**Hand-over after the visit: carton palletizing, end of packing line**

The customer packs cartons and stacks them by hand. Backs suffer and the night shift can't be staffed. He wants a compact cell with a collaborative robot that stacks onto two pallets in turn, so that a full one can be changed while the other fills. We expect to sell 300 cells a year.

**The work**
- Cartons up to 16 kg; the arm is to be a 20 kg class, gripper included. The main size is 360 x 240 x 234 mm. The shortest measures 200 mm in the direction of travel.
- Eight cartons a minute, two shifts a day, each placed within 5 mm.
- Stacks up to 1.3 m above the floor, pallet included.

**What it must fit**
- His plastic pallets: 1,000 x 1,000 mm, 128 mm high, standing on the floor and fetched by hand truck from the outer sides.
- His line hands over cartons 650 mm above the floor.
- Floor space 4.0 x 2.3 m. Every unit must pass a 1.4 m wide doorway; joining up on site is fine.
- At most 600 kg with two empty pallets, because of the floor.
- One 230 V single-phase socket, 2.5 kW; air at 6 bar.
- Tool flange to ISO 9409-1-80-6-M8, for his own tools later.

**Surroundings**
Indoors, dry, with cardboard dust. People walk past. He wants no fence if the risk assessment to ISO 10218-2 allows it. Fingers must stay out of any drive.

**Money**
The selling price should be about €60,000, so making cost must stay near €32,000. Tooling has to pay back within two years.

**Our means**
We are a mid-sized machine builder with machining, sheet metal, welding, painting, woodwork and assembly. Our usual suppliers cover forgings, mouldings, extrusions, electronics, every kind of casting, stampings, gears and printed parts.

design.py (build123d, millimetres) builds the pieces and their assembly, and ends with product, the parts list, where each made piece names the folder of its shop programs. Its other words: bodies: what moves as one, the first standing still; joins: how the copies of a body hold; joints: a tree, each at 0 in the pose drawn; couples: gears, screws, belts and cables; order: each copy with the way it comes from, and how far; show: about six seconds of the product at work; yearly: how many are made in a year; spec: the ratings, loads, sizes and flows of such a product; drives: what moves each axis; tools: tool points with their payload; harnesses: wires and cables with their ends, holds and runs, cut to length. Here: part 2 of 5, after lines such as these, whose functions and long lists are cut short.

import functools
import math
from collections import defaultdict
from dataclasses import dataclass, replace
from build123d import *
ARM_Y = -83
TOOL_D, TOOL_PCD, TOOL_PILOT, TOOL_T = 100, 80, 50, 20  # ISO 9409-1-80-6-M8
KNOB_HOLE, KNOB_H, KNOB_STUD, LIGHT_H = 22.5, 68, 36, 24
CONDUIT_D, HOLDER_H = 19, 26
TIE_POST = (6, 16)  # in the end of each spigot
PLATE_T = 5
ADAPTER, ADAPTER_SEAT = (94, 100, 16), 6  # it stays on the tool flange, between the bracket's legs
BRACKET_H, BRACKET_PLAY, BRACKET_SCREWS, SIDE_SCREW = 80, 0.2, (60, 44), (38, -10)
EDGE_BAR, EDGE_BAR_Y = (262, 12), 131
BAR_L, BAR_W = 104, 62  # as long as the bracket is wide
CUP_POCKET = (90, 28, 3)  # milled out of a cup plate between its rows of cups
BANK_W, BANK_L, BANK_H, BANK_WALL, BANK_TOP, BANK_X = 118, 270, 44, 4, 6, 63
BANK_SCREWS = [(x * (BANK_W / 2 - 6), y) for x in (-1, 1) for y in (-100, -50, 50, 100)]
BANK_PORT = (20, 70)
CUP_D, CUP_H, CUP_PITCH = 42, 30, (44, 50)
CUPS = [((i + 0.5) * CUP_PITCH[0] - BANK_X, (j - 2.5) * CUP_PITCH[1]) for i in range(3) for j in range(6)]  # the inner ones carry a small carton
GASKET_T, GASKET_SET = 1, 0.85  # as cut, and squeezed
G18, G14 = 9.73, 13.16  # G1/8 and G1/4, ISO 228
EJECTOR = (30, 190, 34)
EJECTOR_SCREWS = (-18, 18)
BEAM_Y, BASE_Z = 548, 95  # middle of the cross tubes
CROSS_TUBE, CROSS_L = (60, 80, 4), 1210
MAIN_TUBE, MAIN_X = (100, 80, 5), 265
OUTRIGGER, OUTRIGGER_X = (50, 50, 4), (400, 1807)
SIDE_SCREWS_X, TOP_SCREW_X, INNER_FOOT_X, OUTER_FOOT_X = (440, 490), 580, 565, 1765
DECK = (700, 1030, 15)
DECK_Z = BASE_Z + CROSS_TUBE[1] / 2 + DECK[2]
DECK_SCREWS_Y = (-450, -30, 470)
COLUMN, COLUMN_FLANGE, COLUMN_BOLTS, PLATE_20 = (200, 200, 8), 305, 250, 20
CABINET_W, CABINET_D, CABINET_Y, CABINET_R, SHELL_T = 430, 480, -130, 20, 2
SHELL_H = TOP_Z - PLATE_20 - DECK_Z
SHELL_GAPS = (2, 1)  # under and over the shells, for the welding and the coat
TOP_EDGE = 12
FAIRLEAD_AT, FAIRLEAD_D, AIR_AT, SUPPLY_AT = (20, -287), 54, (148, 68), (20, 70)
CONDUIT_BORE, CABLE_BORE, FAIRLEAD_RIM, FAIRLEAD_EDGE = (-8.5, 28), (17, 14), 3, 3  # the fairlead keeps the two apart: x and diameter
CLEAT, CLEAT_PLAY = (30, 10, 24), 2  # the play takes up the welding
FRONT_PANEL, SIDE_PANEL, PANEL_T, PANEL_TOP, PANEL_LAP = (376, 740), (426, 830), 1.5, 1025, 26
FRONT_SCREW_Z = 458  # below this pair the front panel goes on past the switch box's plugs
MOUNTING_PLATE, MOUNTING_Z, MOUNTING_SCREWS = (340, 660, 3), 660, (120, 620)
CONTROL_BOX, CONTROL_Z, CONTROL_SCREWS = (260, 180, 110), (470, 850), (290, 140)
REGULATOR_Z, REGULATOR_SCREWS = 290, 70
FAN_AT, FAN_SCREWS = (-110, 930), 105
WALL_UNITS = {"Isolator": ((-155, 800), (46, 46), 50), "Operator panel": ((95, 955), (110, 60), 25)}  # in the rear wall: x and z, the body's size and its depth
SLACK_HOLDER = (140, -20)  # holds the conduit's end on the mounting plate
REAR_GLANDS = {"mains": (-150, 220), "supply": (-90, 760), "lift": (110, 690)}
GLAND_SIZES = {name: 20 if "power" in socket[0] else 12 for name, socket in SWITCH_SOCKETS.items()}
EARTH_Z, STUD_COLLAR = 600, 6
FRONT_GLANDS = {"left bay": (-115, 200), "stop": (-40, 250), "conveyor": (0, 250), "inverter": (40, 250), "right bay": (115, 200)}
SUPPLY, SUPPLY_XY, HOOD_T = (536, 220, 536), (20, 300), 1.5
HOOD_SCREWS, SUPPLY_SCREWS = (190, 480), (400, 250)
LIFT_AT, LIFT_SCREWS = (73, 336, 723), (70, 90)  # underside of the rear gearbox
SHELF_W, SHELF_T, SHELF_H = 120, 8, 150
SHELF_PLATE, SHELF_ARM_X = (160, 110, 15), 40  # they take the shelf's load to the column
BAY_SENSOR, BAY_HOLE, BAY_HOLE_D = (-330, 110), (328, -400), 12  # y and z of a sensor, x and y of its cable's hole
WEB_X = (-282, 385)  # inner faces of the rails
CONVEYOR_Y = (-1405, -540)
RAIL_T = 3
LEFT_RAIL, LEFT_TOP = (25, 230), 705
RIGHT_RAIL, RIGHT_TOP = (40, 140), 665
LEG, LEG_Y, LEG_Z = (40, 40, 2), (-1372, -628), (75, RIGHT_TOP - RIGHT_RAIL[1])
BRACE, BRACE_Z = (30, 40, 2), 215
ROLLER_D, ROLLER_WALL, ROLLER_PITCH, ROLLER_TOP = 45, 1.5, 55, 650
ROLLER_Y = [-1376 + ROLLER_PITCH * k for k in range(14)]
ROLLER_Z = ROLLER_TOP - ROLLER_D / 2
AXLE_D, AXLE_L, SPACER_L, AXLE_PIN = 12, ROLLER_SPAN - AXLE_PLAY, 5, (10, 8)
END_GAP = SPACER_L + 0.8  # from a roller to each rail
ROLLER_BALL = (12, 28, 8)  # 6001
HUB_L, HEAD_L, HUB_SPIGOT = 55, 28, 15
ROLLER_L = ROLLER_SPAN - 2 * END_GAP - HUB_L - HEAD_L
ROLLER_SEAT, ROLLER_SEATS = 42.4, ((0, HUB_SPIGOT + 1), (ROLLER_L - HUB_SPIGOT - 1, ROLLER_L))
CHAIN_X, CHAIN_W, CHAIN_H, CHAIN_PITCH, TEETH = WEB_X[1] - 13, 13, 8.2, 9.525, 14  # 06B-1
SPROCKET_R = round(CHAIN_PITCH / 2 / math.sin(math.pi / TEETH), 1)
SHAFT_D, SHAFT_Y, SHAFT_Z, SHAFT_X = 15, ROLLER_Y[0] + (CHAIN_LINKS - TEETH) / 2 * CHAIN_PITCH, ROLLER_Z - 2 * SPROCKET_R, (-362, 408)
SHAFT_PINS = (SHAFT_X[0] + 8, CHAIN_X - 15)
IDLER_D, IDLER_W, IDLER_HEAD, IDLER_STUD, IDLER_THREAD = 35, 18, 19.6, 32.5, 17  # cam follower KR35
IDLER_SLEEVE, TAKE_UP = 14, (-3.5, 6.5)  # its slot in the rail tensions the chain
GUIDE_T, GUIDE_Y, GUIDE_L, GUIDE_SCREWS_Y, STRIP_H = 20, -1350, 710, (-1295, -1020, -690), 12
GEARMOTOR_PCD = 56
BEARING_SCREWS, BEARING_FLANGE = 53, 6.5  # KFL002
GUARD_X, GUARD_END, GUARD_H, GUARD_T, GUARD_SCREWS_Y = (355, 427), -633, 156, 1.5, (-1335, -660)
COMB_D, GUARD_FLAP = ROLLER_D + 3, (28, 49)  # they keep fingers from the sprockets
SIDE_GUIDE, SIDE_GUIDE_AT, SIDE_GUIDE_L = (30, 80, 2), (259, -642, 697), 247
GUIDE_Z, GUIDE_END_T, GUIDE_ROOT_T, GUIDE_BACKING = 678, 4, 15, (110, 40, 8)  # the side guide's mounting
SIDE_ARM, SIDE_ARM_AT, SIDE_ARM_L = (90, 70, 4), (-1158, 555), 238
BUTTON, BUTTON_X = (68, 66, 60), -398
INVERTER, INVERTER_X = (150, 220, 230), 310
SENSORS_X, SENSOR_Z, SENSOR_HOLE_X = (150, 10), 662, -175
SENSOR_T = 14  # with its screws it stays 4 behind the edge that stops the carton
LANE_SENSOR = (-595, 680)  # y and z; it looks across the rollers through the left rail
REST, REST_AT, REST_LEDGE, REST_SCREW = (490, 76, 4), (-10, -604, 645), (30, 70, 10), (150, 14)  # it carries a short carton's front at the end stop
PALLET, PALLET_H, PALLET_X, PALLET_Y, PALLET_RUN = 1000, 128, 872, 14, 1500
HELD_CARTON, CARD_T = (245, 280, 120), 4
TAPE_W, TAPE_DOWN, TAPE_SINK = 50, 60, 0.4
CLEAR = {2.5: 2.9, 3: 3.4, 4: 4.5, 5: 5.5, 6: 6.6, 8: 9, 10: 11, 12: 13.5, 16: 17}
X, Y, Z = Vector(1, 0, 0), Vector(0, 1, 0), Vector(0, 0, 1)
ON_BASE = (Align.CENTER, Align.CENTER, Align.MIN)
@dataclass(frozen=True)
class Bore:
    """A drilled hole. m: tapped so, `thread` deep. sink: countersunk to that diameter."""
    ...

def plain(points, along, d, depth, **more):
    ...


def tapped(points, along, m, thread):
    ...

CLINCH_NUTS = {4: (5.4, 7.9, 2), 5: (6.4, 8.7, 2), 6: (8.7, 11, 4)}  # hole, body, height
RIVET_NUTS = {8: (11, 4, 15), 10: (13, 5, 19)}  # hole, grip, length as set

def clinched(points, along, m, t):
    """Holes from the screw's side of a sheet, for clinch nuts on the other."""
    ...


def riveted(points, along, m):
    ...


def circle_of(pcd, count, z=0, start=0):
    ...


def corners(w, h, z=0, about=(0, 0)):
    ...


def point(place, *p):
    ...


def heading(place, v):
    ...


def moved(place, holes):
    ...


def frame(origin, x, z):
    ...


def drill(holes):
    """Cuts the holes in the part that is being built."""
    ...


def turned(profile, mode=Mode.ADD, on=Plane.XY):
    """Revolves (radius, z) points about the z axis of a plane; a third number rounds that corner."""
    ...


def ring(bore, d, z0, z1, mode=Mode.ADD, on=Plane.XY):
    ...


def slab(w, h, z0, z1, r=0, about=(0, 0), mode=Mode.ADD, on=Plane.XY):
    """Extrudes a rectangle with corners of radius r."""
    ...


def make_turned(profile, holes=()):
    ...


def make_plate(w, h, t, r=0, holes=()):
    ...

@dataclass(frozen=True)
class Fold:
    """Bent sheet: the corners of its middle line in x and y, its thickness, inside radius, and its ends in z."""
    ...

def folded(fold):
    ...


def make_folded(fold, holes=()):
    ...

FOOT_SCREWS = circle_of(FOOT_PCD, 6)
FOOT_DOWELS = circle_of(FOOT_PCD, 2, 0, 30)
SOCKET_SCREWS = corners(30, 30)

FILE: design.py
def make_knob():
    """Hand-guiding knob with its enabling button."""
    with BuildPart() as knob:
        turned([(0, -KNOB_STUD), (11, -KNOB_STUD), (11, 0), (30, 0), (30, 14, 3), (25, 16), (23, KNOB_H, 9), (0, KNOB_H)])
        with PolarLocations(27, 8):
            with Locations((0, 0, 22)):
                Cylinder(4, KNOB_H, align=ON_BASE, mode=Mode.SUBTRACT)
        ring(18, 20, KNOB_H - 1, KNOB_H, Mode.SUBTRACT)
    return knob.part


def make_conduit_holder():
    """z is the screw's axis; the conduit runs along x."""
    with BuildPart() as holder:
        slab(14, 16, 0, HOLDER_H, 2)
        across = Plane((0, 0, HOLDER_H), Y, X)
        ring(0, CONDUIT_D + 8, -7, 7, on=across)
        ring(0, CONDUIT_D, -7, 7, Mode.SUBTRACT, across)
        drill(plain([(0, 0, 0)], Z, CLEAR[5], 5) + plain([(0, 0, 4)], Z, 9.5, 40))
    return holder.part


def make_tie_post():
    (d, length), stud = TIE_POST, 1.5
    return make_turned([(0, -6), (stud, -6), (stud, 0), (d / 2, 0), (d / 2, 4), (stud, 5), (stud, length - 4), (d / 2, length - 3), (d / 2, length), (0, length)])


def make_tool_socket():
    with BuildPart() as socket:
        ring(0, 8, -6, 8)
        hexagon(10, 0, 3)
        ring(0, 5, -6, -3, Mode.SUBTRACT)
    return socket.part


def make_base_connector():
    """The wires are tied to the bar on its back."""
    with BuildPart() as connector:
        slab(37, 37, 0, 3, 4)
        ring(0, 28, 3, 22)
        slab(44, 22, 22, 54, 4)
        slab(6, 3, -34, 0, about=(0, -5))
        drill(plain(SOCKET_SCREWS, Z, CLEAR[3], 3))
    return connector.part


# ---------------------------------------------------------------- gripper
FRAME_SCREWS = corners(*BRACKET_SCREWS)
EJECTOR_POINTS = [Vector(0, y, 0) for y in EJECTOR_SCREWS]
ADAPTER_BOLTS = circle_of(TOOL_PCD, 6, -ADAPTER[2], 30)
SIDE_TAPS = [h for side in (-1, 1) for h in tapped([(side * ADAPTER[0] / 2, y * SIDE_SCREW[0], SIDE_SCREW[1]) for y in (-1, 1)], X * -side, 6, 13)]
ADAPTER_HOLES = (plain(ADAPTER_BOLTS, Z, 14, ADAPTER[2] - ADAPTER_SEAT, flat=True) + plain(ADAPTER_BOLTS, Z, CLEAR[8], ADAPTER[2] + 1)
                 + plain([(TOOL_PCD / 2, 0, -ADAPTER[2])], Z, 8.1, ADAPTER[2] + 1) + SIDE_TAPS)
LEG_MIDDLE, FLOOR_MIDDLE = (ADAPTER[0] + BRACKET_PLAY + PLATE_T) / 2, PLATE_T / 2 - BRACKET_H
BRACKET = Fold([(-LEG_MIDDLE, -0.5), (-LEG_MIDDLE, FLOOR_MIDDLE), (LEG_MIDDLE, FLOOR_MIDDLE), (LEG_MIDDLE, -0.5)], PLATE_T, 1.5 * PLATE_T, -ADAPTER[1] / 2, ADAPTER[1] / 2)
UPRIGHT = frame((0, 0, 0), X, -Y)
SIDE_HOLES = [Bore(h.at - h.along * (PLATE_T + BRACKET_PLAY / 2), h.along, CLEAR[6], PLATE_T) for h in SIDE_TAPS]
BRACKET_HOLES = moved(UPRIGHT.inverse(), SIDE_HOLES)
BRACKET_HOLES += [h for side in (-1, 1) for h in plain([(side * (LEG_MIDDLE + PLATE_T / 2), -41, 0)], X * -side, 46, PLATE_T + 1)]  # a window in each leg
BRACKET_FLOOR_HOLES = moved(UPRIGHT.inverse() * Pos(0, 0, -BRACKET_H), plain(FRAME_SCREWS, Z, CLEAR[5], PLATE_T + 1) + tapped(EJECTOR_POINTS, Z, 4, PLATE_T + 2))
EDGE_SCREWS = corners(EDGE_BAR[0] - EDGE_BAR[1], 2 * EDGE_BAR_Y)
CENTRING_RING = [(21, -6), (TOOL_PILOT / 2 - 0.55, -6), (TOOL_PILOT / 2 - 0.05, -5.5), (TOOL_PILOT / 2 - 0.05, 0), (TOOL_PILOT / 2 + 0.04, 0.5), (TOOL_PILOT / 2 + 0.04, 5.5), (TOOL_PILOT / 2 - 0.46, 6), (21, 6)]


def make_gripper_adapter():
    with BuildPart() as adapter:
        slab(*ADAPTER[:2], -ADAPTER[2], 0, 3)
        ring(0, TOOL_PILOT, -ADAPTER[2], 0, Mode.SUBTRACT)
        drill(ADAPTER_HOLES)
    return adapter.part


def make_edge_bar():
    with BuildPart() as bar:
        with BuildSketch():
            SlotOverall(*EDGE_BAR)
        extrude(amount=PLATE_T)
        drill(plain([(p.X, 0) for p in EDGE_SCREWS[::2]], Z, 5, PLATE_T))
    return bar.part


def make_cross_bar():
    with BuildPart() as bar:
        with BuildSketch():
            RectangleRounded(BAR_L, BAR_W, 20)
        extrude(amount=PLATE_T)
        drill(plain(FRAME_SCREWS + EJECTOR_POINTS, Z, CLEAR[5], PLATE_T))
    return bar.part


BANKS = [Rot(0, 0, turn) * Pos(BANK_X, 0, 0) for turn in (0, 180)]
FRAME_HOLES = plain(FRAME_SCREWS, Z, CLEAR[5], PLATE_T + 1, sink=11.4) + tapped([point(bank, *p) for bank in BANKS for p in BANK_SCREWS] + EDGE_SCREWS, Z, 4, PLATE_T + 2)


def make_gripper_frame():
    with BuildPart() as plate:
        with BuildSketch():
            RectangleRounded(2 * BANK_X + BANK_W + 4, BANK_L + 4, 10)
            with GridLocations(0, 2 * EDGE_BAR_Y, 1, 2):
                SlotOverall(*EDGE_BAR)
            with GridLocations(136, 162, 2, 2):
                RectangleRounded(82, 88, 10, mode=Mode.SUBTRACT)
            with GridLocations(0, 180, 1, 2):
                RectangleRounded(8, 60, 3.5, mode=Mode.SUBTRACT)
        extrude(amount=PLATE_T)
        drill(FRAME_HOLES)
    return plate.part


def bank_chamber():
    with BuildSketch() as chamber:
        Rectangle(BANK_W - 2 * BANK_WALL, BANK_L - 2 * BANK_WALL)
        with Locations(*BANK_SCREWS):
            Circle(6, mode=Mode.SUBTRACT)
        fillet(chamber.vertices().filter_by(lambda v: abs(v.X) > BANK_W / 2 - BANK_WALL - 0.1), 7)
    return chamber.sketch


BANK_HOLES = plain(BANK_SCREWS, Z, 6, BANK_H + 1) + tapped([(*BANK_PORT, BANK_H)], -Z, G14, BANK_TOP + 3)
CUP_PLATE_HOLES = tapped(CUPS, Z, G18, PLATE_T + 2) + plain(BANK_SCREWS, Z, CLEAR[4], PLATE_T + 1)


def make_cup_plate():
    """Its pockets lie on the chamber's side."""
    with BuildPart() as plate:
        slab(BANK_W, BANK_L, 0, PLATE_T, 10)
        with BuildSketch(Plane.XY.offset(PLATE_T - CUP_POCKET[2])) as pockets:
            with GridLocations(0, CUP_PITCH[1], 1, 5):
                RectangleRounded(*CUP_POCKET[:2], 5)
        extrude(pockets.sketch, CUP_POCKET[2], mode=Mode.SUBTRACT)
        drill(CUP_PLATE_HOLES)
    return plate.part


def make_cup_bank():
    with BuildPart() as bank:
        slab(BANK_W, BANK_L, 0, BANK_H, 10)
        extrude(bank_chamber(), BANK_H - BANK_TOP, mode=Mode.SUBTRACT)
        drill(BANK_HOLES)
    return bank.part


def make_bank_gasket():
    with BuildPart() as gasket:
        slab(BANK_W, BANK_L, 0, GASKET_T, 10)
        extrude(bank_chamber(), GASKET_T, mode=Mode.SUBTRACT)
        drill(plain(BANK_SCREWS, Z, CLEAR[4], GASKET_T))
    return gasket.part


def make_cup():
    r = CUP_D / 2
    return make_turned([(2, PLATE_T), (G18 / 2, PLATE_T), (G18 / 2, 0), (12, 0), (12, -6), (r, -13, 1.5), (13, -21), (r, 1 - CUP_H), (r, -CUP_H), (r - 2, -CUP_H), (10.5, -21), (r - 4, -13), (10, -7), (2, -7)])


VACUUM_PORT = Vector(EJECTOR[0] / 2 + 12, -75, 17)
AIR_PORT = Vector(0, 80, EJECTOR[2] + 14)


def make_ejector():
    w, length, h = EJECTOR
    with BuildPart() as ejector:
        slab(w, length, 0, h, 3)
        ring(6, 14, -VACUUM_PORT.X, VACUUM_PORT.X, on=Plane((0, VACUUM_PORT.Y, VACUUM_PORT.Z), Y, X))
        ring(7, 17, -14, 0, on=Plane(AIR_PORT))
        ring(0, 22, length / 2, length / 2 + 36, on=Plane((0, 0, h / 2), X, -Y))
        drill(plain(EJECTOR_POINTS, Z, CLEAR[4], h))
    return ejector.part


def make_fitting():
    with BuildPart() as fitting:
        with BuildSketch():
            RegularPolygon(8.5, 6, major_radius=False)
        extrude(amount=8)
        ring(0, G14, -BANK_TOP, 0)
        ring(0, 14, 8, 18)
        ring(0, 6, -BANK_TOP, 18, Mode.SUBTRACT)
    return fitting.part


# ---------------------------------------------------------------- base and cabinet
# Tubes lie along their own z, with y up.
def both(values):
    return [side * v for v in values for side in (-1, 1)]


OUTRIGGER_UP = (CROSS_TUBE[1] - OUTRIGGER[1]) / 2 - CROSS_TUBE[2]
OUTRIGGER_OUT = (CROSS_TUBE[0] - OUTRIGGER[0]) / 2 - CROSS_TUBE[2]
OUTRIGGER_SCREWS = (plain([(-CROSS_TUBE[0] / 2, OUTRIGGER_UP, z) for z in both(SIDE_SCREWS_X)], X, 10, 5)
                    + plain([(-OUTRIGGER_OUT, CROSS_TUBE[1] / 2, z) for z in both([TOP_SCREW_X])], -Y, 10, 5))
CROSS_TUBE_HOLES = OUTRIGGER_SCREWS + plain([(0, -CROSS_TUBE[1] / 2, z) for z in both([INNER_FOOT_X])], Y, CLEAR[16], 5)
MAIN_TUBE_HOLES = riveted([(0, MAIN_TUBE[1] / 2, y) for y in DECK_SCREWS_Y], -Y, 10)
OUTRIGGER_NUTS = ([h for side in (-1, 1) for h in riveted([(side * OUTRIGGER[0] / 2, 0, z) for z in SIDE_SCREWS_X], X * -side, 8)]
                  + riveted([(0, OUTRIGGER[1] / 2, TOP_SCREW_X)], -Y, 8))
OUTRIGGER_HOLES = OUTRIGGER_NUTS + plain([(0, -OUTRIGGER[1] / 2, OUTER_FOOT_X)], Y, CLEAR[16], 5)
DECK_SCREWS = [Vector(x, y) for x in both([MAIN_X]) for y in DECK_SCREWS_Y]
SENSOR_SCREWS = [Vector(x, 0) for x in both([24])]
BAYS = [frame((side * (MAIN_X + MAIN_TUBE[0] / 2), *BAY_SENSOR), Y, X * side) for side in (-1, 1)]  # each looks at the edge of a pallet
BAY_HOLES = [Vector(x, BAY_HOLE[1]) for x in both(BAY_HOLE[:1])]
MAIN_TUBE_HOLES += [h for side in (-1, 1) for h in tapped([(side * MAIN_TUBE[0] / 2, BAY_SENSOR[1] - BASE_Z, BAY_SENSOR[0] + p.X) for p in SENSOR_SCREWS], X * -side, 4, 7)]
DECK_HOLES = (plain([p + Z * DECK[2] for p in DECK_SCREWS], -Z, CLEAR[10], DECK[2] + 1, sink=23)
              + tapped(corners(COLUMN_BOLTS, COLUMN_BOLTS, DECK[2], (0, ARM_Y)), -Z, 12, 19) + tapped(corners(*SUPPLY_SCREWS, DECK[2], SUPPLY_XY), -Z, 8, 18)
              + plain([p + Z * DECK[2] for p in BAY_HOLES], -Z, BAY_HOLE_D, DECK[2] + 1))
TOP_PLATE_TAPS = (moved(Pos(0, ARM_Y, PLATE_20), tapped(FOOT_SCREWS, -Z, 10, 23) + plain(FOOT_DOWELS, -Z, 8, 10, reamed=True))
                  + tapped([(*AIR_AT, PLATE_20), (*SUPPLY_AT, PLATE_20)], -Z, 20, 23))
COLUMN_Z = DECK_Z + PLATE_20
MOUNTING = frame((0, ARM_Y - COLUMN[1] / 2, MOUNTING_Z), X, -Y)
REGULATOR = frame((COLUMN[0] / 2, ARM_Y, REGULATOR_Z), Y, X)
REGULATOR_POINTS = [Vector(x, 40) for x in both([REGULATOR_SCREWS / 2])]
COLUMN_HOLES = moved(Pos(0, -ARM_Y, -COLUMN_Z), moved(MOUNTING, tapped(corners(*MOUNTING_SCREWS), -Z, 6, 10)) + moved(REGULATOR, tapped(REGULATOR_POINTS, -Z, 5, 10)))
MOUNTING_NUTS = clinched([p for z in CONTROL_Z for p in corners(*CONTROL_SCREWS, MOUNTING_PLATE[2], (0, z - MOUNTING_Z))] + [(*SLACK_HOLDER, MOUNTING_PLATE[2])], -Z, 5, MOUNTING_PLATE[2])
CLEAT_HOLES = tapped([(0, -CLEAT[1] / 2, CLEAT[2] / 2)], Y, 5, 12)


def make_deck():
    return make_plate(*DECK, 10, DECK_HOLES)


def make_column_flange():
    return make_plate(COLUMN_FLANGE, COLUMN_FLANGE, PLATE_20, 15, plain(corners(COLUMN_BOLTS, COLUMN_BOLTS), Z, 14.5, PLATE_20) + plain([(0, 0)], Z, 120, PLATE_20))


def top_plate_outline(hole=FAIRLEAD_D):
    with BuildSketch() as outline:
        with Locations((0, CABINET_Y)):
            RectangleRounded(CABINET_W, CABINET_D, CABINET_R)
        with Locations(FAIRLEAD_AT):
            Circle(hole / 2, mode=Mode.SUBTRACT)
    return outline.sketch


def make_top_plate():
    with BuildPart() as plate:
        extrude(top_plate_outline(), PLATE_20)
        fillet(plate.faces().sort_by(Axis.Z)[-1].outer_wire().edges(), TOP_EDGE)
        drill(TOP_PLATE_TAPS)
    return plate.part


FAIRLEAD_R = FAIRLEAD_D / 2 + 0.04
FAIRLEAD = [(0, -PLATE_20), (FAIRLEAD_R - 1, -PLATE_20), (FAIRLEAD_R, 1 - PLATE_20), (FAIRLEAD_R, 0), (29, 0), (29, FAIRLEAD_RIM - 1), (28, FAIRLEAD_RIM), (0, FAIRLEAD_RIM)]
CABLE_HOLES = [Bore(Vector(CABLE_BORE[0], 0, z), way, CABLE_BORE[1], 12, sink=CABLE_BORE[1] + 2) for z, way in ((FAIRLEAD_RIM, -Z), (-PLATE_20, Z))]


def make_fairlead():
    with BuildPart() as fairlead:
        turned(FAIRLEAD)
        ring(0, CONDUIT_BORE[1], -PLATE_20, FAIRLEAD_RIM, Mode.SUBTRACT, Plane((CONDUIT_BORE[0], 0, 0)))
        fillet(fairlead.edges().filter_by(GeomType.CIRCLE).group_by(SortBy.RADIUS)[0], FAIRLEAD_EDGE)
        drill(CABLE_HOLES)
    return fairlead.part


# Each half of the cabinet is one end wall and one side wall, drawn about the cabinet's middle.
SHELL_X, SHELL_Y, SHELL_SEAM = (CABINET_W - SHELL_T) / 2, (CABINET_D - SHELL_T) / 2, CABINET_D / 2 - CABINET_R - 30
SHELL = Fold([(-SHELL_X, -SHELL_SEAM - 0.25), (-SHELL_X, -SHELL_Y), (SHELL_X, -SHELL_Y), (SHELL_X, SHELL_Y), (SHELL_X - CABINET_R - 30, SHELL_Y)], SHELL_T, CABINET_R - SHELL_T, DECK_Z + SHELL_GAPS[0], DECK_Z + SHELL_H - SHELL_GAPS[1])
REAR_SHELL = replace(SHELL, line=[(SHELL_X - CABINET_R - 30.5, SHELL_Y), (-SHELL_X, SHELL_Y), (-SHELL_X, 0.25 - SHELL_SEAM)])
FRONT_WALL, REAR_WALL = Plane((0, -CABINET_D / 2), X, -Y), Plane((0, CABINET_D / 2), -X, Y)
RIGHT_WALL, LEFT_WALL = Plane((CABINET_W / 2, 0), Y, X), Plane((-CABINET_W / 2, 0), -Y, -X)
PANELS = {"Front panel": (FRONT_WALL, FRONT_PANEL), "Side panel": (RIGHT_WALL, SIDE_PANEL)}
LOW_CLEAT, HIGH_CLEAT = DECK_Z + CLEAT[2] / 2, DECK_Z + SHELL_H - CLEAT[2] / 2
FRONT_CLEATS = [RIGHT_WALL.location * Pos(x, z) for x in both([150]) for z in (LOW_CLEAT, HIGH_CLEAT)] + [FRONT_WALL.location * Pos(-170, LOW_CLEAT)]
REAR_CLEATS = [wall.location * Pos(x, z) for wall, x in ((LEFT_WALL, 120), (REAR_WALL, -100), (REAR_WALL, 150)) for z in (LOW_CLEAT, HIGH_CLEAT)]
FRONT_ENTRIES = {name: FRONT_WALL.location * Pos(x, z) for name, (x, z) in FRONT_GLANDS.items()}
REAR_ENTRIES = {name: REAR_WALL.location * Pos(-x, z) for name, (x, z) in REAR_GLANDS.items()}
SHELF_SCREWS, SHELF_Z = (70, 80), LIFT_AT[2] + 85
SHELF_BOLTS = corners(*SHELF_SCREWS, 0, (-LIFT_AT[0], SHELF_Z))
FAN_POINTS = corners(FAN_SCREWS, FAN_SCREWS, 0, (-FAN_AT[0], FAN_AT[1]))
WALL_PLACES = {name: REAR_WALL.location * Pos(-x, z) for name, ((x, z), _, _) in WALL_UNITS.items()}
WALL_SCREWS = {name: corners(w - 6, h + 18) for name, (_, (w, h), _) in WALL_UNITS.items()}


def panel_screws(size):
    between = [Vector(x, FRONT_SCREW_Z - PANEL_TOP + size[1] / 2) for x in both([(size[0] - PANEL_LAP) / 2])]
    return corners(size[0] - PANEL_LAP, size[1] - PANEL_LAP) + between * (size == FRONT_PANEL)


def panel_place(wall, size):
    return wall.location * Pos(0, PANEL_TOP - size[1] / 2)


def wall_holes(places, d):
    return [Bore(p.position, heading(p, -Z), d, SHELL_T) for p in places]


def gland_holes(places):
    return [h for name, place in places.items() for h in wall_holes([place], GLAND_SIZES[name] + 0.5)]


def vents(on, about, columns, rows, depth, slot=(26, 8), pitch=(33, 16)):
    with BuildSketch(on) as slots:
        with Locations(about):
            with GridLocations(*pitch, columns, rows):
                Rectangle(*slot)
    extrude(slots.sketch, -depth, mode=Mode.SUBTRACT)


def make_front_shell():
    with BuildPart() as shell:
        folded(SHELL)
        for wall, size in PANELS.values():
            place = panel_place(wall, size)
            slab(size[0] - 2 * PANEL_LAP, size[1] - 2 * PANEL_LAP, -SHELL_T, 0, 10, mode=Mode.SUBTRACT, on=Plane(place))
            drill(wall_holes([place * Pos(p) for p in panel_screws(size)], CLINCH_NUTS[5][0]))
        drill(wall_holes(FRONT_CLEATS, CLEAT_PLAY + 5) + gland_holes(FRONT_ENTRIES))
    return shell.part


def make_rear_shell():
    with BuildPart() as shell:
        folded(REAR_SHELL)
        on_wall = lambda points: [REAR_WALL.location * Pos(p) for p in points]
        drill(wall_holes(REAR_CLEATS, CLEAT_PLAY + 5) + wall_holes(on_wall(SHELF_BOLTS), 12) + wall_holes(on_wall(FAN_POINTS), CLEAR[4]) + gland_holes(REAR_ENTRIES))
        vents(REAR_WALL, (-FAN_AT[0], FAN_AT[1]), 3, 6, SHELL_T)
        vents(LEFT_WALL, (0, 280), 4, 6, SHELL_T)
        for name, (_, (w, h), _) in WALL_UNITS.items():
            slab(w + 1, h + 1, -SHELL_T, 0, 2, mode=Mode.SUBTRACT, on=Plane(WALL_PLACES[name]))
            drill(wall_holes([WALL_PLACES[name] * Pos(p) for p in WALL_SCREWS[name]], CLINCH_NUTS[4][0]))
    return shell.part


def make_panel(size):
    return make_plate(*size, PANEL_T, 6, plain(panel_screws(size), Z, CLEAR[5], PANEL_T))


def make_mounting_plate():
    return make_plate(*MOUNTING_PLATE, 5, plain(corners(*MOUNTING_SCREWS), Z, CLEAR[6], 3) + MOUNTING_NUTS)


# The shelf under the rear gearmotor: x away from the wall, y up.
SHELF_OUT = LIFT_AT[1] - CABINET_Y - CABINET_D / 2
SHELF = Fold([(SHELF_T / 2, SHELF_H), (SHELF_T / 2, -SHELF_T / 2), (SHELF_OUT + 65, -SHELF_T / 2)], SHELF_T, 10, -SHELF_W / 2, SHELF_W / 2)
SHELF_PLATE_HOLES = tapped(corners(*SHELF_SCREWS), Z, 8, SHELF_PLATE[2] + 3)
SHELF_ARM_Y = (ARM_Y + COLUMN[1] / 2, CABINET_Y + CABINET_D / 2 - SHELL_T - SHELF_PLATE[2])


def make_shelf():
    return make_folded(SHELF, plain([(0, p.Y - LIFT_AT[2], p.X + LIFT_AT[0]) for p in SHELF_BOLTS], X, CLEAR[8], SHELF_T)
                       + plain([(SHELF_OUT + p.Y, 0, p.X) for p in corners(*LIFT_SCREWS)], -Y, CLEAR[8], SHELF_T))


# The hood over the power supply is in two like halves.
HOOD_X, HOOD_Y = (SUPPLY[0] + HOOD_T) / 2, SUPPLY[2] + HOOD_T / 2
HOOD = Fold([(0.25, HOOD_Y), (HOOD_X, HOOD_Y), (HOOD_X, 12)], HOOD_T, 2, -SUPPLY[1] / 2, SUPPLY[1] / 2)
HOOD_SIDE = Plane((SUPPLY[0] / 2 + HOOD_T, SUPPLY[2] / 2, 0), -Z, X)
HOOD_HALVES = [Rot(0, 0, turn) * UPRIGHT for turn in (0, 180)]
SUPPLY_HOLES = [h for half in HOOD_HALVES for h in moved(half * HOOD_SIDE.location, tapped(corners(*HOOD_SCREWS, -HOOD_T), -Z, 5, 11))]


def make_hood():
    with BuildPart() as hood:
        folded(HOOD)
        vents(HOOD_SIDE, (0, 70), 5, 14, HOOD_T, (26, 12), (33, 23))
        drill(moved(HOOD_SIDE.location, plain(corners(*HOOD_SCREWS), -Z, CLEAR[5], HOOD_T)))
    return hood.part


def make_supply():
    w, d, h = SUPPLY
    front = Plane((0, -d / 2, 0), X, -Y)
    with BuildPart() as supply:
        slab(w, d, 0, h)
        fillet(supply.edges().filter_by(Axis.Y).group_by(Axis.Z)[-1], 3)
        slab(SUPPLY_SCREWS[0] + 30, SUPPLY_SCREWS[1] + 26, 0, 4, 5)
        slab(w - 60, 110, -8, 0, 4, (0, h - 85), Mode.SUBTRACT, front)
        with BuildSketch(front.offset(-8)):
            with Locations((170, h - 115)):
                with GridLocations(26, 0, 5, 1):
                    Circle(7)
        extrude(amount=12)
        drill(SUPPLY_HOLES + plain(corners(*SUPPLY_SCREWS), Z, CLEAR[8], 4))
    return supply.part


def socket_plane(socket):
    """At a socket's mouth, looking out."""
    _, x, z, up = socket
    return Plane((x, up * (CONTROL_BOX[1] / 2 + 10), z), X, Y * up)

def make_control_box(ribs, sockets):
    w, h, d = CONTROL_BOX
    with BuildPart() as box:
        slab(CONTROL_SCREWS[0] + 20, h, 0, 2, 4)
        slab(w, h, 0, d, 4)
        vents(Plane.XY.offset(d), (0, 0), ribs, 1, 3, (6, 120), (18, 0))
        for socket in sockets.values():
            d = int(socket[0].split()[0][1:])
            ring(0, d + 2, -10, 0, on=socket_plane(socket))
        drill(plain(corners(*CONTROL_SCREWS), Z, CLEAR[5], 2))
    return box.part


def wall_unit(name):
    """A body that goes through the wall, and its flange outside."""
    _, (w, h), depth = WALL_UNITS[name]
    slab(w, h, -depth, 0, 3)
    slab(w + 14, h + 30, 0, 3, 4)
    drill(plain(WALL_SCREWS[name], Z, CLEAR[4], 3))


def make_isolator():
    """Its handle takes a padlock."""
    with BuildPart() as isolator:
        wall_unit("Isolator")
        ring(0, 48, 3, 12)
        slab(12, 44, 12, 30, 3)
        drill(plain([(6, 12, 21)], -X, 8, 12))
    return isolator.part


def make_operator_panel():
    """Screen, start and reset buttons, and the network socket."""
    with BuildPart() as panel:
        wall_unit("Operator panel")
        slab(72, 54, 2, 3, about=(-16, 0), mode=Mode.SUBTRACT)
        with Locations((39, 19, 3), (39, -1, 3)):
            Cylinder(8, 5, align=ON_BASE)
        slab(16, 13, -10, 3, about=(39, -20), mode=Mode.SUBTRACT)
    return panel.part


def make_regulator():
    with BuildPart() as regulator:
        slab(REGULATOR_SCREWS + 16, 80, 0, 2, 3, (0, 10))
        slab(56, 50, 2, 56, 5)
        turned([(0, -110), (20, -110, 8), (20, 0), (16, 0), (16, 70, 3), (0, 70)], on=Plane((0, 0, 30), X, Y))
        drill(plain(REGULATOR_POINTS, Z, CLEAR[5], 2))
    return regulator.part


FAN_HOLES = tapped(corners(FAN_SCREWS, FAN_SCREWS), Z, 4, 12)


def make_fan():
    with BuildPart() as fan:
        slab(120, 120, 0, 25, 6)
        ring(44, 114, 0, 25, Mode.SUBTRACT)
        with BuildSketch():
            with PolarLocations(39, 4):
                Rectangle(40, 5)
        extrude(amount=4)
        drill(FAN_HOLES)
    return fan.part


def finned_motor(at, d, length):
    """An IEC motor along x from its gearbox: bell, flange, finned frame and fan cowl."""
    on, r, flange, cowl = Plane(at, Y, X), d / 2, 0.2 * length, 0.72 * length
    turned([(0, -5), (0.62 * r, -5), (0.7 * r, flange), (1.04 * r, flange), (1.04 * r, flange + 14), (0.8 * r, flange + 14), (0.84 * r, cowl), (r, cowl), (r, length, 0.25 * r), (0, length)], on=on)
    with BuildSketch(on.offset(flange + 28)) as fins:
        with PolarLocations(0.88 * r, 28):
            Rectangle(0.22 * r, 3)
    extrude(fins.sketch, cowl - flange - 28)
    with BuildSketch(on.offset(length)) as grille:
        with PolarLocations(0.45 * r, 12):
            Rectangle(0.42 * r, 0.09 * r)
    extrude(grille.sketch, -3, mode=Mode.SUBTRACT)
    with BuildSketch(on.offset(flange - 4)) as lugs:
        with PolarLocations(0.98 * r, 4, 45):
            Circle(0.12 * r)
    extrude(lugs.sketch, 22)
    with BuildSketch(on.offset(flange - 4)) as bolts:
        with PolarLocations(0.98 * r, 4, 45):
            RegularPolygon(0.09 * r, 6)
    extrude(bolts.sketch, -4)


def lid(w, h, on):
    """A cover on a face of a bought unit, with a screw in each corner."""
    slab(w, h, 0, 2, 5, on=on)
    with BuildSketch(on.offset(2)) as heads:
        with GridLocations(w - 12, h - 12, 2, 2):
            Circle(3.5)
    extrude(heads.sketch, 1.5)


LIFT_HOLES = tapped(corners(*LIFT_SCREWS), Z, 8, 16)
LIFT_TERMINALS = Vector(205, -92, 135)


def make_rear_gearmotor():
    with BuildPart() as unit:
        slab(104, 150, 0, 203, 10)
        fillet(unit.edges().group_by(Axis.Z)[-1], 6)
        for y in both([58]):
            slab(96, 20, 198, 210, 4, (0, y))
        ring(0, 84, -82, 82, on=Plane((0, 0, 70), X, Y))
        finned_motor((52, 0, 140), 156, 270)
        slab(70, 58, -45, 40, 8, on=Plane(LIFT_TERMINALS))
        lid(54, 79, Plane(LIFT_TERMINALS + (0, -29, -2.5), X, -Y))
        drill(LIFT_HOLES)
    return unit.part


def hexagon(flats, z0, z1, mode=Mode.ADD):
    with BuildSketch(Plane.XY.offset(z0)) as outline:
        RegularPolygon(flats / 2, 6, major_radius=False)
    extrude(outline.sketch, z1 - z0, mode=mode)


def make_air_inlet():
    with BuildPart() as valve:
        ring(0, 20, -PLATE_20 - 8, 0)
        hexagon(30, 0, 12)
        ring(0, 26, 12, 40)
        hexagon(27, 40, 50)
        ring(8, 20, 0, 48, on=Plane((0, 0, 27), X, Y))
        slab(50, 14, 50, 58, 5)
        ring(0, 8, -PLATE_20 - 8, 30, Mode.SUBTRACT)
    return valve.part


def make_gland(m, bore):
    r, height = m / 2, m / 2 + 14
    with BuildPart() as gland:
        turned([(0, -9), (r, -9), (r, 0), (r + 1.5, 0), (r + 1.5, height, r / 2), (0, height)])
        hexagon(m + 4, 0, 5)
        ring(0, bore, -9, height, Mode.SUBTRACT)
    return gland.part


def make_earth_stud():
    """The lug lies between the collar and the nut."""
    with BuildPart() as stud:
        turned([(0, 0), (11, 0), (11, 2), (6, 2), (6, STUD_COLLAR), (3, STUD_COLLAR), (3, STUD_COLLAR + 10), (0, STUD_COLLAR + 10)])
        hexagon(10, STUD_COLLAR + 1.2, STUD_COLLAR + 7)
    return stud.part


def make_grommet(hole, wall):
    r = hole / 2
    return make_turned([(r - 3, -wall - 1.5), (r + 1, -wall - 1.5), (r + 1, -wall), (r, -wall), (r, 0), (r + 2, 0), (r + 2, 1.5), (r - 3, 1.5)])


def make_levelling_foot(pad, height):
    with BuildPart() as foot:
        turned([(0, 0), (pad / 2, 0), (pad / 2, 8, 2), (16, 22), (8, 22), (8, height), (0, height)])
        hexagon(19, 22, 31)
    return foot.part


def make_tube_plug(section, thread=0):
    w, h, wall = section
    with BuildPart() as plug:
        slab(w, h, 0, 3, 1.5 * wall)
        slab(w - 2 * wall, h - 2 * wall, -22, 0, wall)
        if thread:
            ring(0, thread, -22, 3, Mode.SUBTRACT)
    return plug.part


def make_sensor():
    with BuildPart() as sensor:
        slab(62, 26, 0, SENSOR_T, 3)
        ring(0, 12, SENSOR_T, SENSOR_T + 2)
        drill(plain(SENSOR_SCREWS, Z, CLEAR[4], SENSOR_T))
    return sensor.part


# ---------------------------------------------------------------- conveyor
def channel(size, top, z0, z1):
    """A folded rail: x from the back of its web toward the flanges' tips, y up from the floor."""
    low, high = top - size[1] + RAIL_T / 2, top - RAIL_T / 2
    return Fold([(size[0], low), (RAIL_T / 2, low), (RAIL_T / 2, high), (size[0], high)], RAIL_T, RAIL_T, z0, z1)


LEFT_FOLD = channel(LEFT_RAIL, LEFT_TOP, *CONVEYOR_Y)
RIGHT_FOLD = channel(RIGHT_RAIL, RIGHT_TOP, -CONVEYOR_Y[1], -CONVEYOR_Y[0] - 1)
STOP_FOLD = channel(LEFT_RAIL, LEFT_TOP, -WEB_X[1] - RIGHT_RAIL[0], -WEB_X[0])
GEARMOTOR_POINTS = [Vector(0, p.X, p.Y) for p in circle_of(GEARMOTOR_PCD, 4, 0, 45)]
LEFT_HOLES = (plain([(0, ROLLER_Z, y) for y in ROLLER_Y], X, AXLE_PIN[0] + 0.3, RAIL_T) + plain([(0, SHAFT_Z, SHAFT_Y)], X, 20, RAIL_T)
              + plain([(0, SHAFT_Z + p.Z, SHAFT_Y + p.Y) for p in GEARMOTOR_POINTS], X, CLEAR[6], RAIL_T))
LEFT_NUTS = clinched([(RAIL_T, LANE_SENSOR[1], LANE_SENSOR[0] + p.X) for p in SENSOR_SCREWS], -X, 4, RAIL_T)
LEFT_HOLES += LEFT_NUTS + plain([(0, *LANE_SENSOR[::-1])], X, 14, RAIL_T)
STRIP_Z = SHAFT_Z - SPROCKET_R - CHAIN_H / 2 - STRIP_H / 2
RIGHT_HOLES = (plain([(0, ROLLER_Z, -y) for y in ROLLER_Y], X, CLEAR[8], RAIL_T) + plain([(0, SHAFT_Z, -SHAFT_Y)], X, 26, RAIL_T)
               + plain([(0, z, -y) for y in GUIDE_SCREWS_Y for z in (SHAFT_Z, STRIP_Z)], X, CLEAR[5], RAIL_T))
RIGHT_NUTS = clinched([(RAIL_T, SHAFT_Z, y - SHAFT_Y) for y in both([BEARING_SCREWS / 2])], -X, 6, RAIL_T)
# Under the rollers, two Z sections close the chain and the drive sprocket in
WEB_SIDE, INNER_X, INNER_Z, COVER_Z = WEB_X[1] - GUARD_T / 2, 347, 546, 614
INNER_GUARDS = {"Inner guard": (Fold([(WEB_SIDE, INNER_Z - 14), (WEB_SIDE, INNER_Z), (INNER_X, INNER_Z), (INNER_X, ROLLER_Z - 1)], GUARD_T, GUARD_T, 1 - CONVEYOR_Y[1], -CONVEYOR_Y[0] - 1), INNER_Z - 9, (-1330, -930, -580)),
                "Sprocket cover": (Fold([(WEB_SIDE, COVER_Z + 19), (WEB_SIDE, COVER_Z), (INNER_X - 2, COVER_Z), (INNER_X - 2, COVER_Z - 16)], GUARD_T, GUARD_T, 1 - CONVEYOR_Y[1], -GUARD_END - 3), COVER_Z + 11, (-620, -555))}
INNER_GUARD_HOLES = {name: plain([(WEB_X[1] - GUARD_T, z, -y) for y in ys], X, CLEAR[4], GUARD_T) for name, (_, z, ys) in INNER_GUARDS.items()}
RIGHT_NUTS += clinched([(0, z, -y) for _, z, ys in INNER_GUARDS.values() for y in ys], X, 4, RAIL_T)
GUIDE_BOLTS = both([9])
STOP_NUTS = clinched([(RAIL_T, SENSOR_Z, p.X - x) for x in SENSORS_X for p in SENSOR_SCREWS], -X, 4, RAIL_T)
STOP_HOLES = STOP_NUTS + plain([(0, GUIDE_Z + z, -SIDE_GUIDE_AT[0]) for z in GUIDE_BOLTS], X, CLEAR[8], RAIL_T) + plain([(0, SENSOR_Z + 10, -SENSOR_HOLE_X)], X, 24, RAIL_T)
INVERTER_SCREWS = both([45])
MEMBER_HOLES = [h for side, d in ((1, 12), (-1, CLEAR[6])) for h in plain([(0, side * BRACE[1] / 2, INVERTER_X + x) for x in INVERTER_SCREWS], Y * -side, d, BRACE[2] + 1)]
AXLE_HOLES = tapped([(0, 0, 0)], Z, 8, 16) + tapped([(0, 0, AXLE_L)], -Z, 8, 16)
SHAFT_HOLES = plain([(0, SHAFT_D / 2, x) for x in SHAFT_PINS], -Y, 5, SHAFT_D + 1)
GUIDE_SPACER = (SIDE_GUIDE_AT[1] + GUIDE_ROOT_T, CONVEYOR_Y[1])
GUIDE_ROOT_HOLES = tapped([(0, GUIDE_Z - SIDE_GUIDE_AT[2] + z) for z in GUIDE_BOLTS], Z, 8, GUIDE_ROOT_T + 3)
BACKING_HOLES = plain([(0, z) for z in GUIDE_BOLTS], Z, CLEAR[8], GUIDE_BACKING[2])
REST_HOLES = plain([(x, REST_SCREW[1], REST[2]) for x in both(REST_SCREW[:1])], -Z, CLEAR[5], REST[2] + 1, sink=11.4)
LEDGE_HOLES = tapped([(0, REST_AT[1] + REST_SCREW[1] - CONVEYOR_Y[1] + REST_LEDGE[1] / 2, REST_LEDGE[2])], -Z, 5, REST_LEDGE[2] + 2)
GUARD_Y = RIGHT_TOP + GUARD_T / 2
GUARD = Fold([(GUARD_X[0] + GUARD_T / 2, ROLLER_Z + 1), (GUARD_X[0] + GUARD_T / 2, GUARD_Y), (GUARD_X[1] - GUARD_T / 2, GUARD_Y), (GUARD_X[1] - GUARD_T / 2, RIGHT_TOP + GUARD_T - GUARD_H)],
             GUARD_T, GUARD_T, -GUARD_END, -CONVEYOR_Y[0])
GUARD_HOLES = plain([(GUARD_X[1], LEG_Z[1] + RAIL_T + CLEAT[2] / 2, -y) for y in GUARD_SCREWS_Y], -X, CLEAT_PLAY + 5, GUARD_T)
HUB_R, HUB_FIT, HUB_SEAT, HUB_GROOVE = ROLLER_D / 2, ROLLER_SEAT / 2 - 0.025, ROLLER_BALL[1] / 2 - 0.005, (3, 7, 2.5)
ROLLER_HUB = [(HUB_SEAT + 0.5, 0), (HUB_R - 0.5, 0), (HUB_R, 0.5), (HUB_R, HUB_L - 0.5), (HUB_R - 0.5, HUB_L), (HUB_FIT, HUB_L), (HUB_FIT, HUB_L + HUB_SPIGOT - 2),
              (HUB_FIT - 0.6, HUB_L + HUB_SPIGOT), (12.5, HUB_L + HUB_SPIGOT), (12.5, ROLLER_BALL[2]), (HUB_SEAT, ROLLER_BALL[2]), (HUB_SEAT, 0.5)]


def make_right_rail(holes):
    with BuildPart() as rail:
        folded(RIGHT_FOLD)
        with BuildSketch(Plane((0, SHAFT_Z, -ROLLER_Y[0] - sum(TAKE_UP) / 2), Z, X)):
            SlotCenterToCenter(TAKE_UP[1] - TAKE_UP[0], 16.4)
        extrude(amount=RAIL_T, mode=Mode.SUBTRACT)
        drill(holes)
    return rail.part


def comb(x):
    """Scallops round the rollers, in a guard's edge."""
    return plain([(x, ROLLER_Z, -y) for y in ROLLER_Y], X, COMB_D, GUARD_T)


def make_chain_guard():
    """A key reaches the idler's stud through the hole in its side."""
    return make_folded(GUARD, GUARD_HOLES + comb(GUARD_X[0]) + plain([(GUARD_X[1], SHAFT_Z, -ROLLER_Y[0])], -X, 16, GUARD_T))


def make_inner_guard(name):
    fold, face = INNER_GUARDS[name][0], INNER_X - GUARD_T / 2
    with BuildPart() as guard:
        folded(fold)
        drill(INNER_GUARD_HOLES[name])
        if name == "Inner guard":
            drill(comb(face) + plain([(face, SHAFT_Z, -SHAFT_Y)], X, SHAFT_D + 4, GUARD_T))
            slab(GUARD_T, 30, fold.z0, -GUARD_END, about=(INNER_X, COVER_Z + 12), mode=Mode.SUBTRACT)
    return guard.part


def make_roller_tube():
    with BuildPart() as tube:
        ring(ROLLER_D - 2 * ROLLER_WALL, ROLLER_D, 0, ROLLER_L)
        for z0, z1 in ROLLER_SEATS:
            ring(0, ROLLER_SEAT, z0, z1, Mode.SUBTRACT)
    return tube.part


def make_roller_hub():
    with BuildPart() as hub:
        turned(ROLLER_HUB)
        ring(ROLLER_D - 2 * HUB_GROOVE[2], ROLLER_D, *HUB_GROOVE[:2], Mode.SUBTRACT)
    return hub.part


def sprocket_teeth(z):
    with BuildSketch(Plane.XY.offset(z - 2.6)) as teeth:
        Circle(SPROCKET_R + 1.8)
        with PolarLocations(SPROCKET_R, TEETH):
            Circle(3.3, mode=Mode.SUBTRACT)
    extrude(teeth.sketch, 5.2)


def make_sprocket_head():
    with BuildPart() as head:
        ring(0, 2 * HUB_FIT, -HUB_SPIGOT, 0)
        ring(0, ROLLER_D, 0, 6)
        ring(0, 2 * SPROCKET_R - CHAIN_H, 6, HEAD_L)
        sprocket_teeth(HEAD_L + END_GAP - WEB_X[1] + CHAIN_X)
        ring(0, 25, -HUB_SPIGOT, HEAD_L, Mode.SUBTRACT)
        ring(0, 2 * HUB_SEAT, HEAD_L - ROLLER_BALL[2], HEAD_L, Mode.SUBTRACT)
    return head.part


def make_drive_sprocket():
    with BuildPart() as sprocket:
        ring(0, 2 * SPROCKET_R - CHAIN_H, CHAIN_X - 22, CHAIN_X + 7)
        sprocket_teeth(CHAIN_X)
        ring(0, SHAFT_D + 0.04, CHAIN_X - 22, CHAIN_X + 7, Mode.SUBTRACT)
        drill(plain([(0, 20, SHAFT_PINS[1])], -Y, 5, 40))
    return sprocket.part


def make_chain():
    """The side plates as two loops, with the rollers of the return run"""
    span = SHAFT_Y - ROLLER_Y[0]
    with BuildPart() as chain:
        with BuildSketch(Plane.XY.offset(-CHAIN_W / 2), Plane.XY.offset(CHAIN_W / 2 - 3.5)):
            with Locations((-span / 2, 0)):
                SlotCenterToCenter(span, 2 * SPROCKET_R + CHAIN_H)
                SlotCenterToCenter(span, IDLER_D, mode=Mode.SUBTRACT)
        extrude(amount=3.5)
        with Locations((-span / 2, -SPROCKET_R)):
            with GridLocations(CHAIN_PITCH, 0, 75, 1):
                Cylinder(3.1, CHAIN_W - 1)
    return chain.part


def make_idler_stud():
    """z = 0 is the inner face of the rail."""
    face = (IDLER_HEAD - IDLER_W) / 2 - 0.05
    with BuildPart() as stud:
        ring(0, 16, 0, IDLER_STUD)
        ring(0, 27.5, -IDLER_HEAD, 0)
        ring(20, 27.5, face - IDLER_HEAD, -face, Mode.SUBTRACT)
        hexagon(8, IDLER_STUD - 6, IDLER_STUD, Mode.SUBTRACT)
    return stud.part


STRIP_HOLES = plain([(GUIDE_T / 2, 0, y - GUIDE_Y) for y in GUIDE_SCREWS_Y], -X, CLEAR[5], GUIDE_T + 1)
GEARMOTOR_HOLES = tapped(GEARMOTOR_POINTS, -X, 6, 15)
OUTWARD = Plane((0, 0, 0), Y, -X)
CONVEYOR_TERMINALS = Vector(120, 130, 42)


def make_conveyor_gearmotor():
    """From the outer face of the left rail, on the cross shaft's axis."""
    with BuildPart() as unit:
        ring(0, 76, 0, 26, on=OUTWARD)
        with BuildSketch(Plane.YZ.offset(-60)):
            SlotCenterPoint((60, 22), (120, 44), 80)
        extrude(amount=35)
        slab(64, 96, 60, 168, 8, (-14, 125))
        for x in (-40, 12):
            slab(10, 88, 168, 174, 3, (x, 125))
        ring(26, 52, -54, 54, on=Plane((-14, 125, 125), X, Y))
        finned_motor((18, 130, 112), 108, 205)
        slab(70, 70, -20, 30, 6, on=Plane(CONVEYOR_TERMINALS))
        lid(38, 76, Plane((-14, 125, 168)))
        slab(44, 30, 155, 167, 2, (128, 130))  # the rating plate on its pad
        ring(0, 25.1, 0, 60, Mode.SUBTRACT, OUTWARD)
        ring(0, 35.1, 29.95, 50.05, Mode.SUBTRACT, OUTWARD)
        drill(GEARMOTOR_HOLES)
    return unit.part


def make_gearmotor_output():
    end = WEB_X[0] - RAIL_T - SHAFT_X[0]
    with BuildPart() as sleeve:
        ring(SHAFT_D + 0.04, 25, 1, end, on=OUTWARD)
        ring(25, 35, 30, 50, on=OUTWARD)
        drill(plain([(SHAFT_PINS[0] - SHAFT_X[0] - end, 0, 15)], -Z, 5, 30))
    return sleeve.part


def make_flange_bearing():
    with BuildPart() as housing:
        with BuildSketch():
            SlotCenterToCenter(BEARING_SCREWS, 14)
        extrude(amount=BEARING_FLANGE)
        ring(0, 42, 0, 13)
        ring(0, 24.1, 0, 13, Mode.SUBTRACT)
        drill(plain([(x, 0) for x in both([BEARING_SCREWS / 2])], Z, 7, BEARING_FLANGE))
    return housing.part


BUTTON_POINTS = [Vector(x, BUTTON[1] / 2, 14) for x in both([BUTTON[0] / 2 + 8])]
BUTTON_AT = Vector(BUTTON_X, SIDE_ARM_AT[0] - SIDE_ARM[0] / 2 - BUTTON[1] / 2, SIDE_ARM_AT[1] + SIDE_ARM[1] / 2 - BUTTON[2])
SIDE_ARM_PLACE = frame((WEB_X[0] - RAIL_T, *SIDE_ARM_AT), -Y, -X)
SIDE_ARM_HOLES = moved(SIDE_ARM_PLACE.inverse() * Pos(BUTTON_AT), tapped(BUTTON_POINTS, Y, 4, 6))


def make_button_box():
    with BuildPart() as box:
        slab(*BUTTON[:2], 0, BUTTON[2], 6)
        fillet(box.edges().group_by(Axis.Z)[-1], 3)
        slab(BUTTON[0] + 30, 4, 4, 24, about=(0, BUTTON[1] / 2 - 2))
        drill(plain(BUTTON_POINTS, -Y, CLEAR[4], 4) + plain([(0, 0, BUTTON[2])], -Z, 22, 12) + plain(corners(52, 50, BUTTON[2]), -Z, 6, 3))
    return box.part


INVERTER_HOLES = tapped([(x, 0, 0) for x in INVERTER_SCREWS], -Z, 6, 13)


def make_inverter():
    w, d, h = INVERTER
    with BuildPart() as inverter:
        slab(w, d, -h, 0, 4)
        vents(Plane((w / 2, 0, -h / 2), Y, X), (0, 0), 6, 12, 3)
        drill(INVERTER_HOLES)
    return inverter.part


# ---------------------------------------------------------------- pallets, cartons and standard parts
def make_pallet():
    """A nestable pallet on nine hollow legs."""
    with BuildPart() as pallet:
        slab(PALLET, PALLET, PALLET_H - 35, PALLET_H, 40)
        with BuildSketch(Plane.XY.offset(PALLET_H - 35)):
            with GridLocations(430, 430, 3, 3):
                RectangleRounded(128, 128, 30)
        extrude(amount=35 - PALLET_H, taper=6)
        with BuildSketch(Plane.XY.offset(PALLET_H)):
            with GridLocations(430, 430, 3, 3):
                RectangleRounded(104, 108, 18)
        extrude(amount=6 - PALLET_H, taper=6, mode=Mode.SUBTRACT)
    return pallet.part


def make_carton(size):
    w, d, h = size
    along, length = Plane.XY.rotated((0, 0, 0 if w > d else 90)), max(w, d)
    with BuildPart() as carton:
        slab(w, d, 0, h)
        chamfer(carton.edges(), 2)
        slab(w - 2 * CARD_T, d - 2 * CARD_T, CARD_T, h - CARD_T, mode=Mode.SUBTRACT)
        slab(length, 2, h - CARD_T, h, mode=Mode.SUBTRACT, on=along)
        slab(length, TAPE_W, h - TAPE_SINK, h, mode=Mode.SUBTRACT, on=along)
        for x in both([length / 2]):
            slab(2 * TAPE_SINK, TAPE_W, h - TAPE_DOWN, h, about=(x, 0), mode=Mode.SUBTRACT, on=along)
    return carton.part


CAP_HEADS = {2.5: (4.5, 2), 3: (5.5, 2.5), 4: (7, 3), 5: (8.5, 4), 6: (10, 5), 8: (13, 6), 10: (16, 8), 12: (18, 10)}  # ISO 4762: head, key
BUTTON_HEADS = {4: (7.6, 2.5), 5: (9.5, 3), 6: (10.5, 4), 8: (14, 5), 10: (17.5, 6)}  # ISO 7380


def make_screw(standard, m, length):
    if standard == "ISO4762":
        (d, key), top = CAP_HEADS[m], m
        head = [(m / 2, 0), (d / 2, 0), (d / 2, 0.9 * m), (0.45 * d, top)]
    elif standard == "ISO7380":
        (d, key), top = BUTTON_HEADS[m], 0.55 * m
        head = [(m / 2, 0), (d / 2, 0), (d / 2, 0.08 * m), (0.45 * d, 0.22 * m), (0.22 * d, top)]
    else:
        key, top = BUTTON_HEADS[m][1], 0
        head = [(m / 2, -0.62 * m), (1.12 * m, top)]
    with BuildPart() as screw:
        turned([(0, -length), (m / 2, -length), *head, (0, top)])
        hexagon(key, top - 0.4 * m, top, Mode.SUBTRACT)
    return screw.part


def make_set_screw(m, length):
    with BuildPart() as screw:
        turned([(0, -length), (m / 2 - 0.3, -length), (m / 2, 0.3 - length), (m / 2, 0), (0, 0)])
        hexagon(m / 2, -2, 0, Mode.SUBTRACT)
    return screw.part


def make_shoulder_screw(d, length):
    with BuildPart() as screw:
        turned([(0, -13), (4, -13), (4, 0), (d / 2, 0), (d / 2, length), (8, length), (8, length + 6.5), (7.5, length + 7), (0, length + 7)])
        hexagon(5, length + 3, length + 7, Mode.SUBTRACT)
    return screw.part


def make_nut(m, flats, height):
    with BuildPart() as nut:
        hexagon(flats, 0, height)
        ring(0, m, 0, height, Mode.SUBTRACT)
    return nut.part


def make_clinch_nut(m):
    hole, body, height = CLINCH_NUTS[m]
    return make_turned([(m / 2, -0.9), (hole / 2, -0.9), (hole / 2, 0), (body / 2, 0), (body / 2, height), (m / 2, height)])


def make_rivet_nut(m):
    """As set: the head flush in its countersink, and the shank upset behind the wall."""
    hole, grip, length = RIVET_NUTS[m]
    r, thread_top = hole / 2, -grip - 2
    return make_turned([(r - 1, 0), (r + 1, 0), (r, -1), (r, -grip), (r + 1.5, -grip), (r + 1.5, thread_top), (r, thread_top), (r, -length), (m / 2, -length), (m / 2, thread_top), (r - 1, thread_top)])


def make_ball_ring(ball, outer):
    bore, outside, width = ball
    land = 2 if width > 5 else 1
    split, groove = (bore + share * (outside - bore) for share in (0.32, 0.18))
    with BuildPart() as race:
        if outer:
            ring(split + 0.1, outside, 0, width)
            ring(groove + 0.1, outside, land, width - land)
        else:
            ring(bore, split, 0, width)
            ring(groove, split, land - 0.05, width - land + 0.05, Mode.SUBTRACT)
    return race.part


def make_oring(d, cord):
    with BuildPart() as oring:
        Torus(d / 2, cord / 2)
    return oring.part


# ---------------------------------------------------------------- where the copies go, and in which order
PLACES, BODIES, JOINS, SCREWS = defaultdict(list), defaultdict(list, frame=[]), [], {}
JOINTS, COUPLES, DRIVES, UNITS = [], [], [], {}
ALONG_X, ALONG_Y, FLIP = frame((0, 0, 0), Y, X), frame((0, 0, 0), -X, Y), Rot(180, 0, 0)


def xyz(v):
    return [round(c, 4) for c in v]


class Steps(list):
    """A sequence of assembly, for pieces of one body unless another is named."""

    def __init__(self, body="frame"):
        super().__init__()
        self.body = body

    def copy(self, piece, place, body=None):
        PLACES[piece].append(place)
        name = f"{piece}-{len(PLACES[piece])}"
        BODIES[body or self.body].append(name)
        return name

    def step(self, names, way, travel):
        self.append({"put": names, "from": xyz(way), "travel": travel})

    def put(self, piece, place, way=Z, travel=60, body=None, **joins):
        """One copy. It comes from `way`, in its own coordinates, and is joined to the copies named."""
        return self.put_all(piece, [place], way, travel, body, **joins)[0]

    def put_all(self, piece, places, way=Z, travel=60, body=None, **joins):
        names, by_way = [self.copy(piece, place, body) for place in places], defaultdict(list)
        for name, place in zip(names, places):
            by_way[tuple(xyz(heading(place, way)))].append(name)
            JOINS.extend([name, other, kind] for kind, others in joins.items() for other in ([others] if isinstance(others, str) else others))
        for direction, some in by_way.items():
            self.step(some, direction, travel)
        return names

    def put_sheet(self, piece, place, holes, way=Z, travel=60, **joins):
        """A sheet whose clinch nuts are pressed in first."""
        steps = Steps(self.body)
        name = steps.put(piece, place, **joins)
        for m, (d, _, _) in CLINCH_NUTS.items():
            steps.put_all(f"Clinch nut M{m}", [place * Plane(h.at + h.along * (h.depth - 1), z_dir=h.along).location for h in holes if h.d == d], Z, 6, press=name)
        self.group(piece.lower(), steps, heading(place, way), travel)
        return name

    def screws(self, standard, m, length, places, body=None, travel=0):
        piece = {"ISO4762": "Cap screw", "ISO7380": "Button screw", "ISO10642": "Countersunk screw"}[standard] + f" M{m}x{length}"
        SCREWS[piece] = (standard, m, length)
        return self.put_all(piece, places, Z, travel or length + 2, body)

    def group(self, name, steps, way, travel, then=None):
        self.append({"group": name, "steps": steps})
        if then:
            self.append({"put": ["@" + name], "path": [xyz(way * travel), xyz(then)]})
        else:
            self.step(["@" + name], way, travel)


def at(place, points, turn=Location()):
    return [place * Pos(p) * turn for p in points]


def into(place, holes, sunk=0.0):
    """Places of the screws that go into these holes."""
    return [place * Plane(h.at + h.along * sunk, z_dir=-h.along).location for h in holes]


def hinge(name, on, moves, place, way=Z, **more):
    JOINTS.append({"name": name, "type": "hinge", "on": on, "moves": moves, "at": xyz(place.position), "axis": list(heading(place, way)), **more})


def fit_base():
    order, tubes = Steps(), [Rot(0, 0, turn) * Pos(0, -BEAM_Y, BASE_Z) * ALONG_X for turn in (0, 180)]
    down = Rot(90, 0, 0)
    front = order.put("Cross tube", tubes[0], Y)
    mains = order.put_all("Main tube", [Pos(x, 0, BASE_Z) * ALONG_Y for x in both([MAIN_X])], Y, 100, weld=front)
    rear = order.put("Cross tube", tubes[1], Y, 100, weld=mains)
    for cross, place in zip((front, rear), tubes):
        order.put_all("Weld nut", at(place, [(0, -CROSS_TUBE[1] / 2, z) for z in both([INNER_FOOT_X])], down), Z, 20, weld=cross)
    for main, place in zip(mains, PLACES["Main tube"]):
        order.put_all("Rivet nut M10", into(place, [h for h in MAIN_TUBE_HOLES if h.sink]), Z, 25, stake=main)
    steps = Steps()
    deck = steps.put("Deck", Pos(0, 0, DECK_Z - DECK[2]))
    steps.put_all("Cleat", [p for p in CLEATS if p.position.Z < LOW_CLEAT], weld=deck)
    steps.put_all("Deck grommet", at(Pos(0, 0, DECK_Z), BAY_HOLES), press=deck)
    order.group("deck", steps, Z, 60)
    order.screws("ISO10642", 10, 35, at(Pos(0, 0, DECK_Z - 0.3), DECK_SCREWS))
    for k, (place, turn) in enumerate((p, t) for p in tubes for t in (0, 180)):
        fit_foot(order, "Machine foot", point(place * Rot(0, turn, 0), 0, -CROSS_TUBE[1] / 2 - WELD_NUT_H, INNER_FOOT_X))
        beam, steps = place * Pos(-OUTRIGGER_OUT, OUTRIGGER_UP, 0) * Rot(0, turn, 0), Steps()
        outrigger = steps.put("Outrigger", beam)
        steps.put("Weld nut", beam * Pos(0, -OUTRIGGER[1] / 2, OUTER_FOOT_X) * down, Z, 20, weld=outrigger)
        steps.put_all("Rivet nut M8", into(beam, OUTRIGGER_NUTS), Z, 20, stake=outrigger)
        steps.put("Outrigger plug", beam * Pos(0, 0, OUTRIGGER_X[1]), press=outrigger)
        fit_foot(steps, "Levelling foot", point(beam, 0, -OUTRIGGER[1] / 2 - WELD_NUT_H, OUTER_FOOT_X))
        order.group(f"outrigger {k + 1}", steps, heading(beam, Z), 250)
    order.screws("ISO7380", 8, 20, [p for place in tubes for p in into(place, OUTRIGGER_SCREWS)])
    return order


WELD_NUT_H, LOCK_NUT_H, TOOTHED_T = 13, 8, 0.6
CABINET = Pos(0, CABINET_Y, 0)
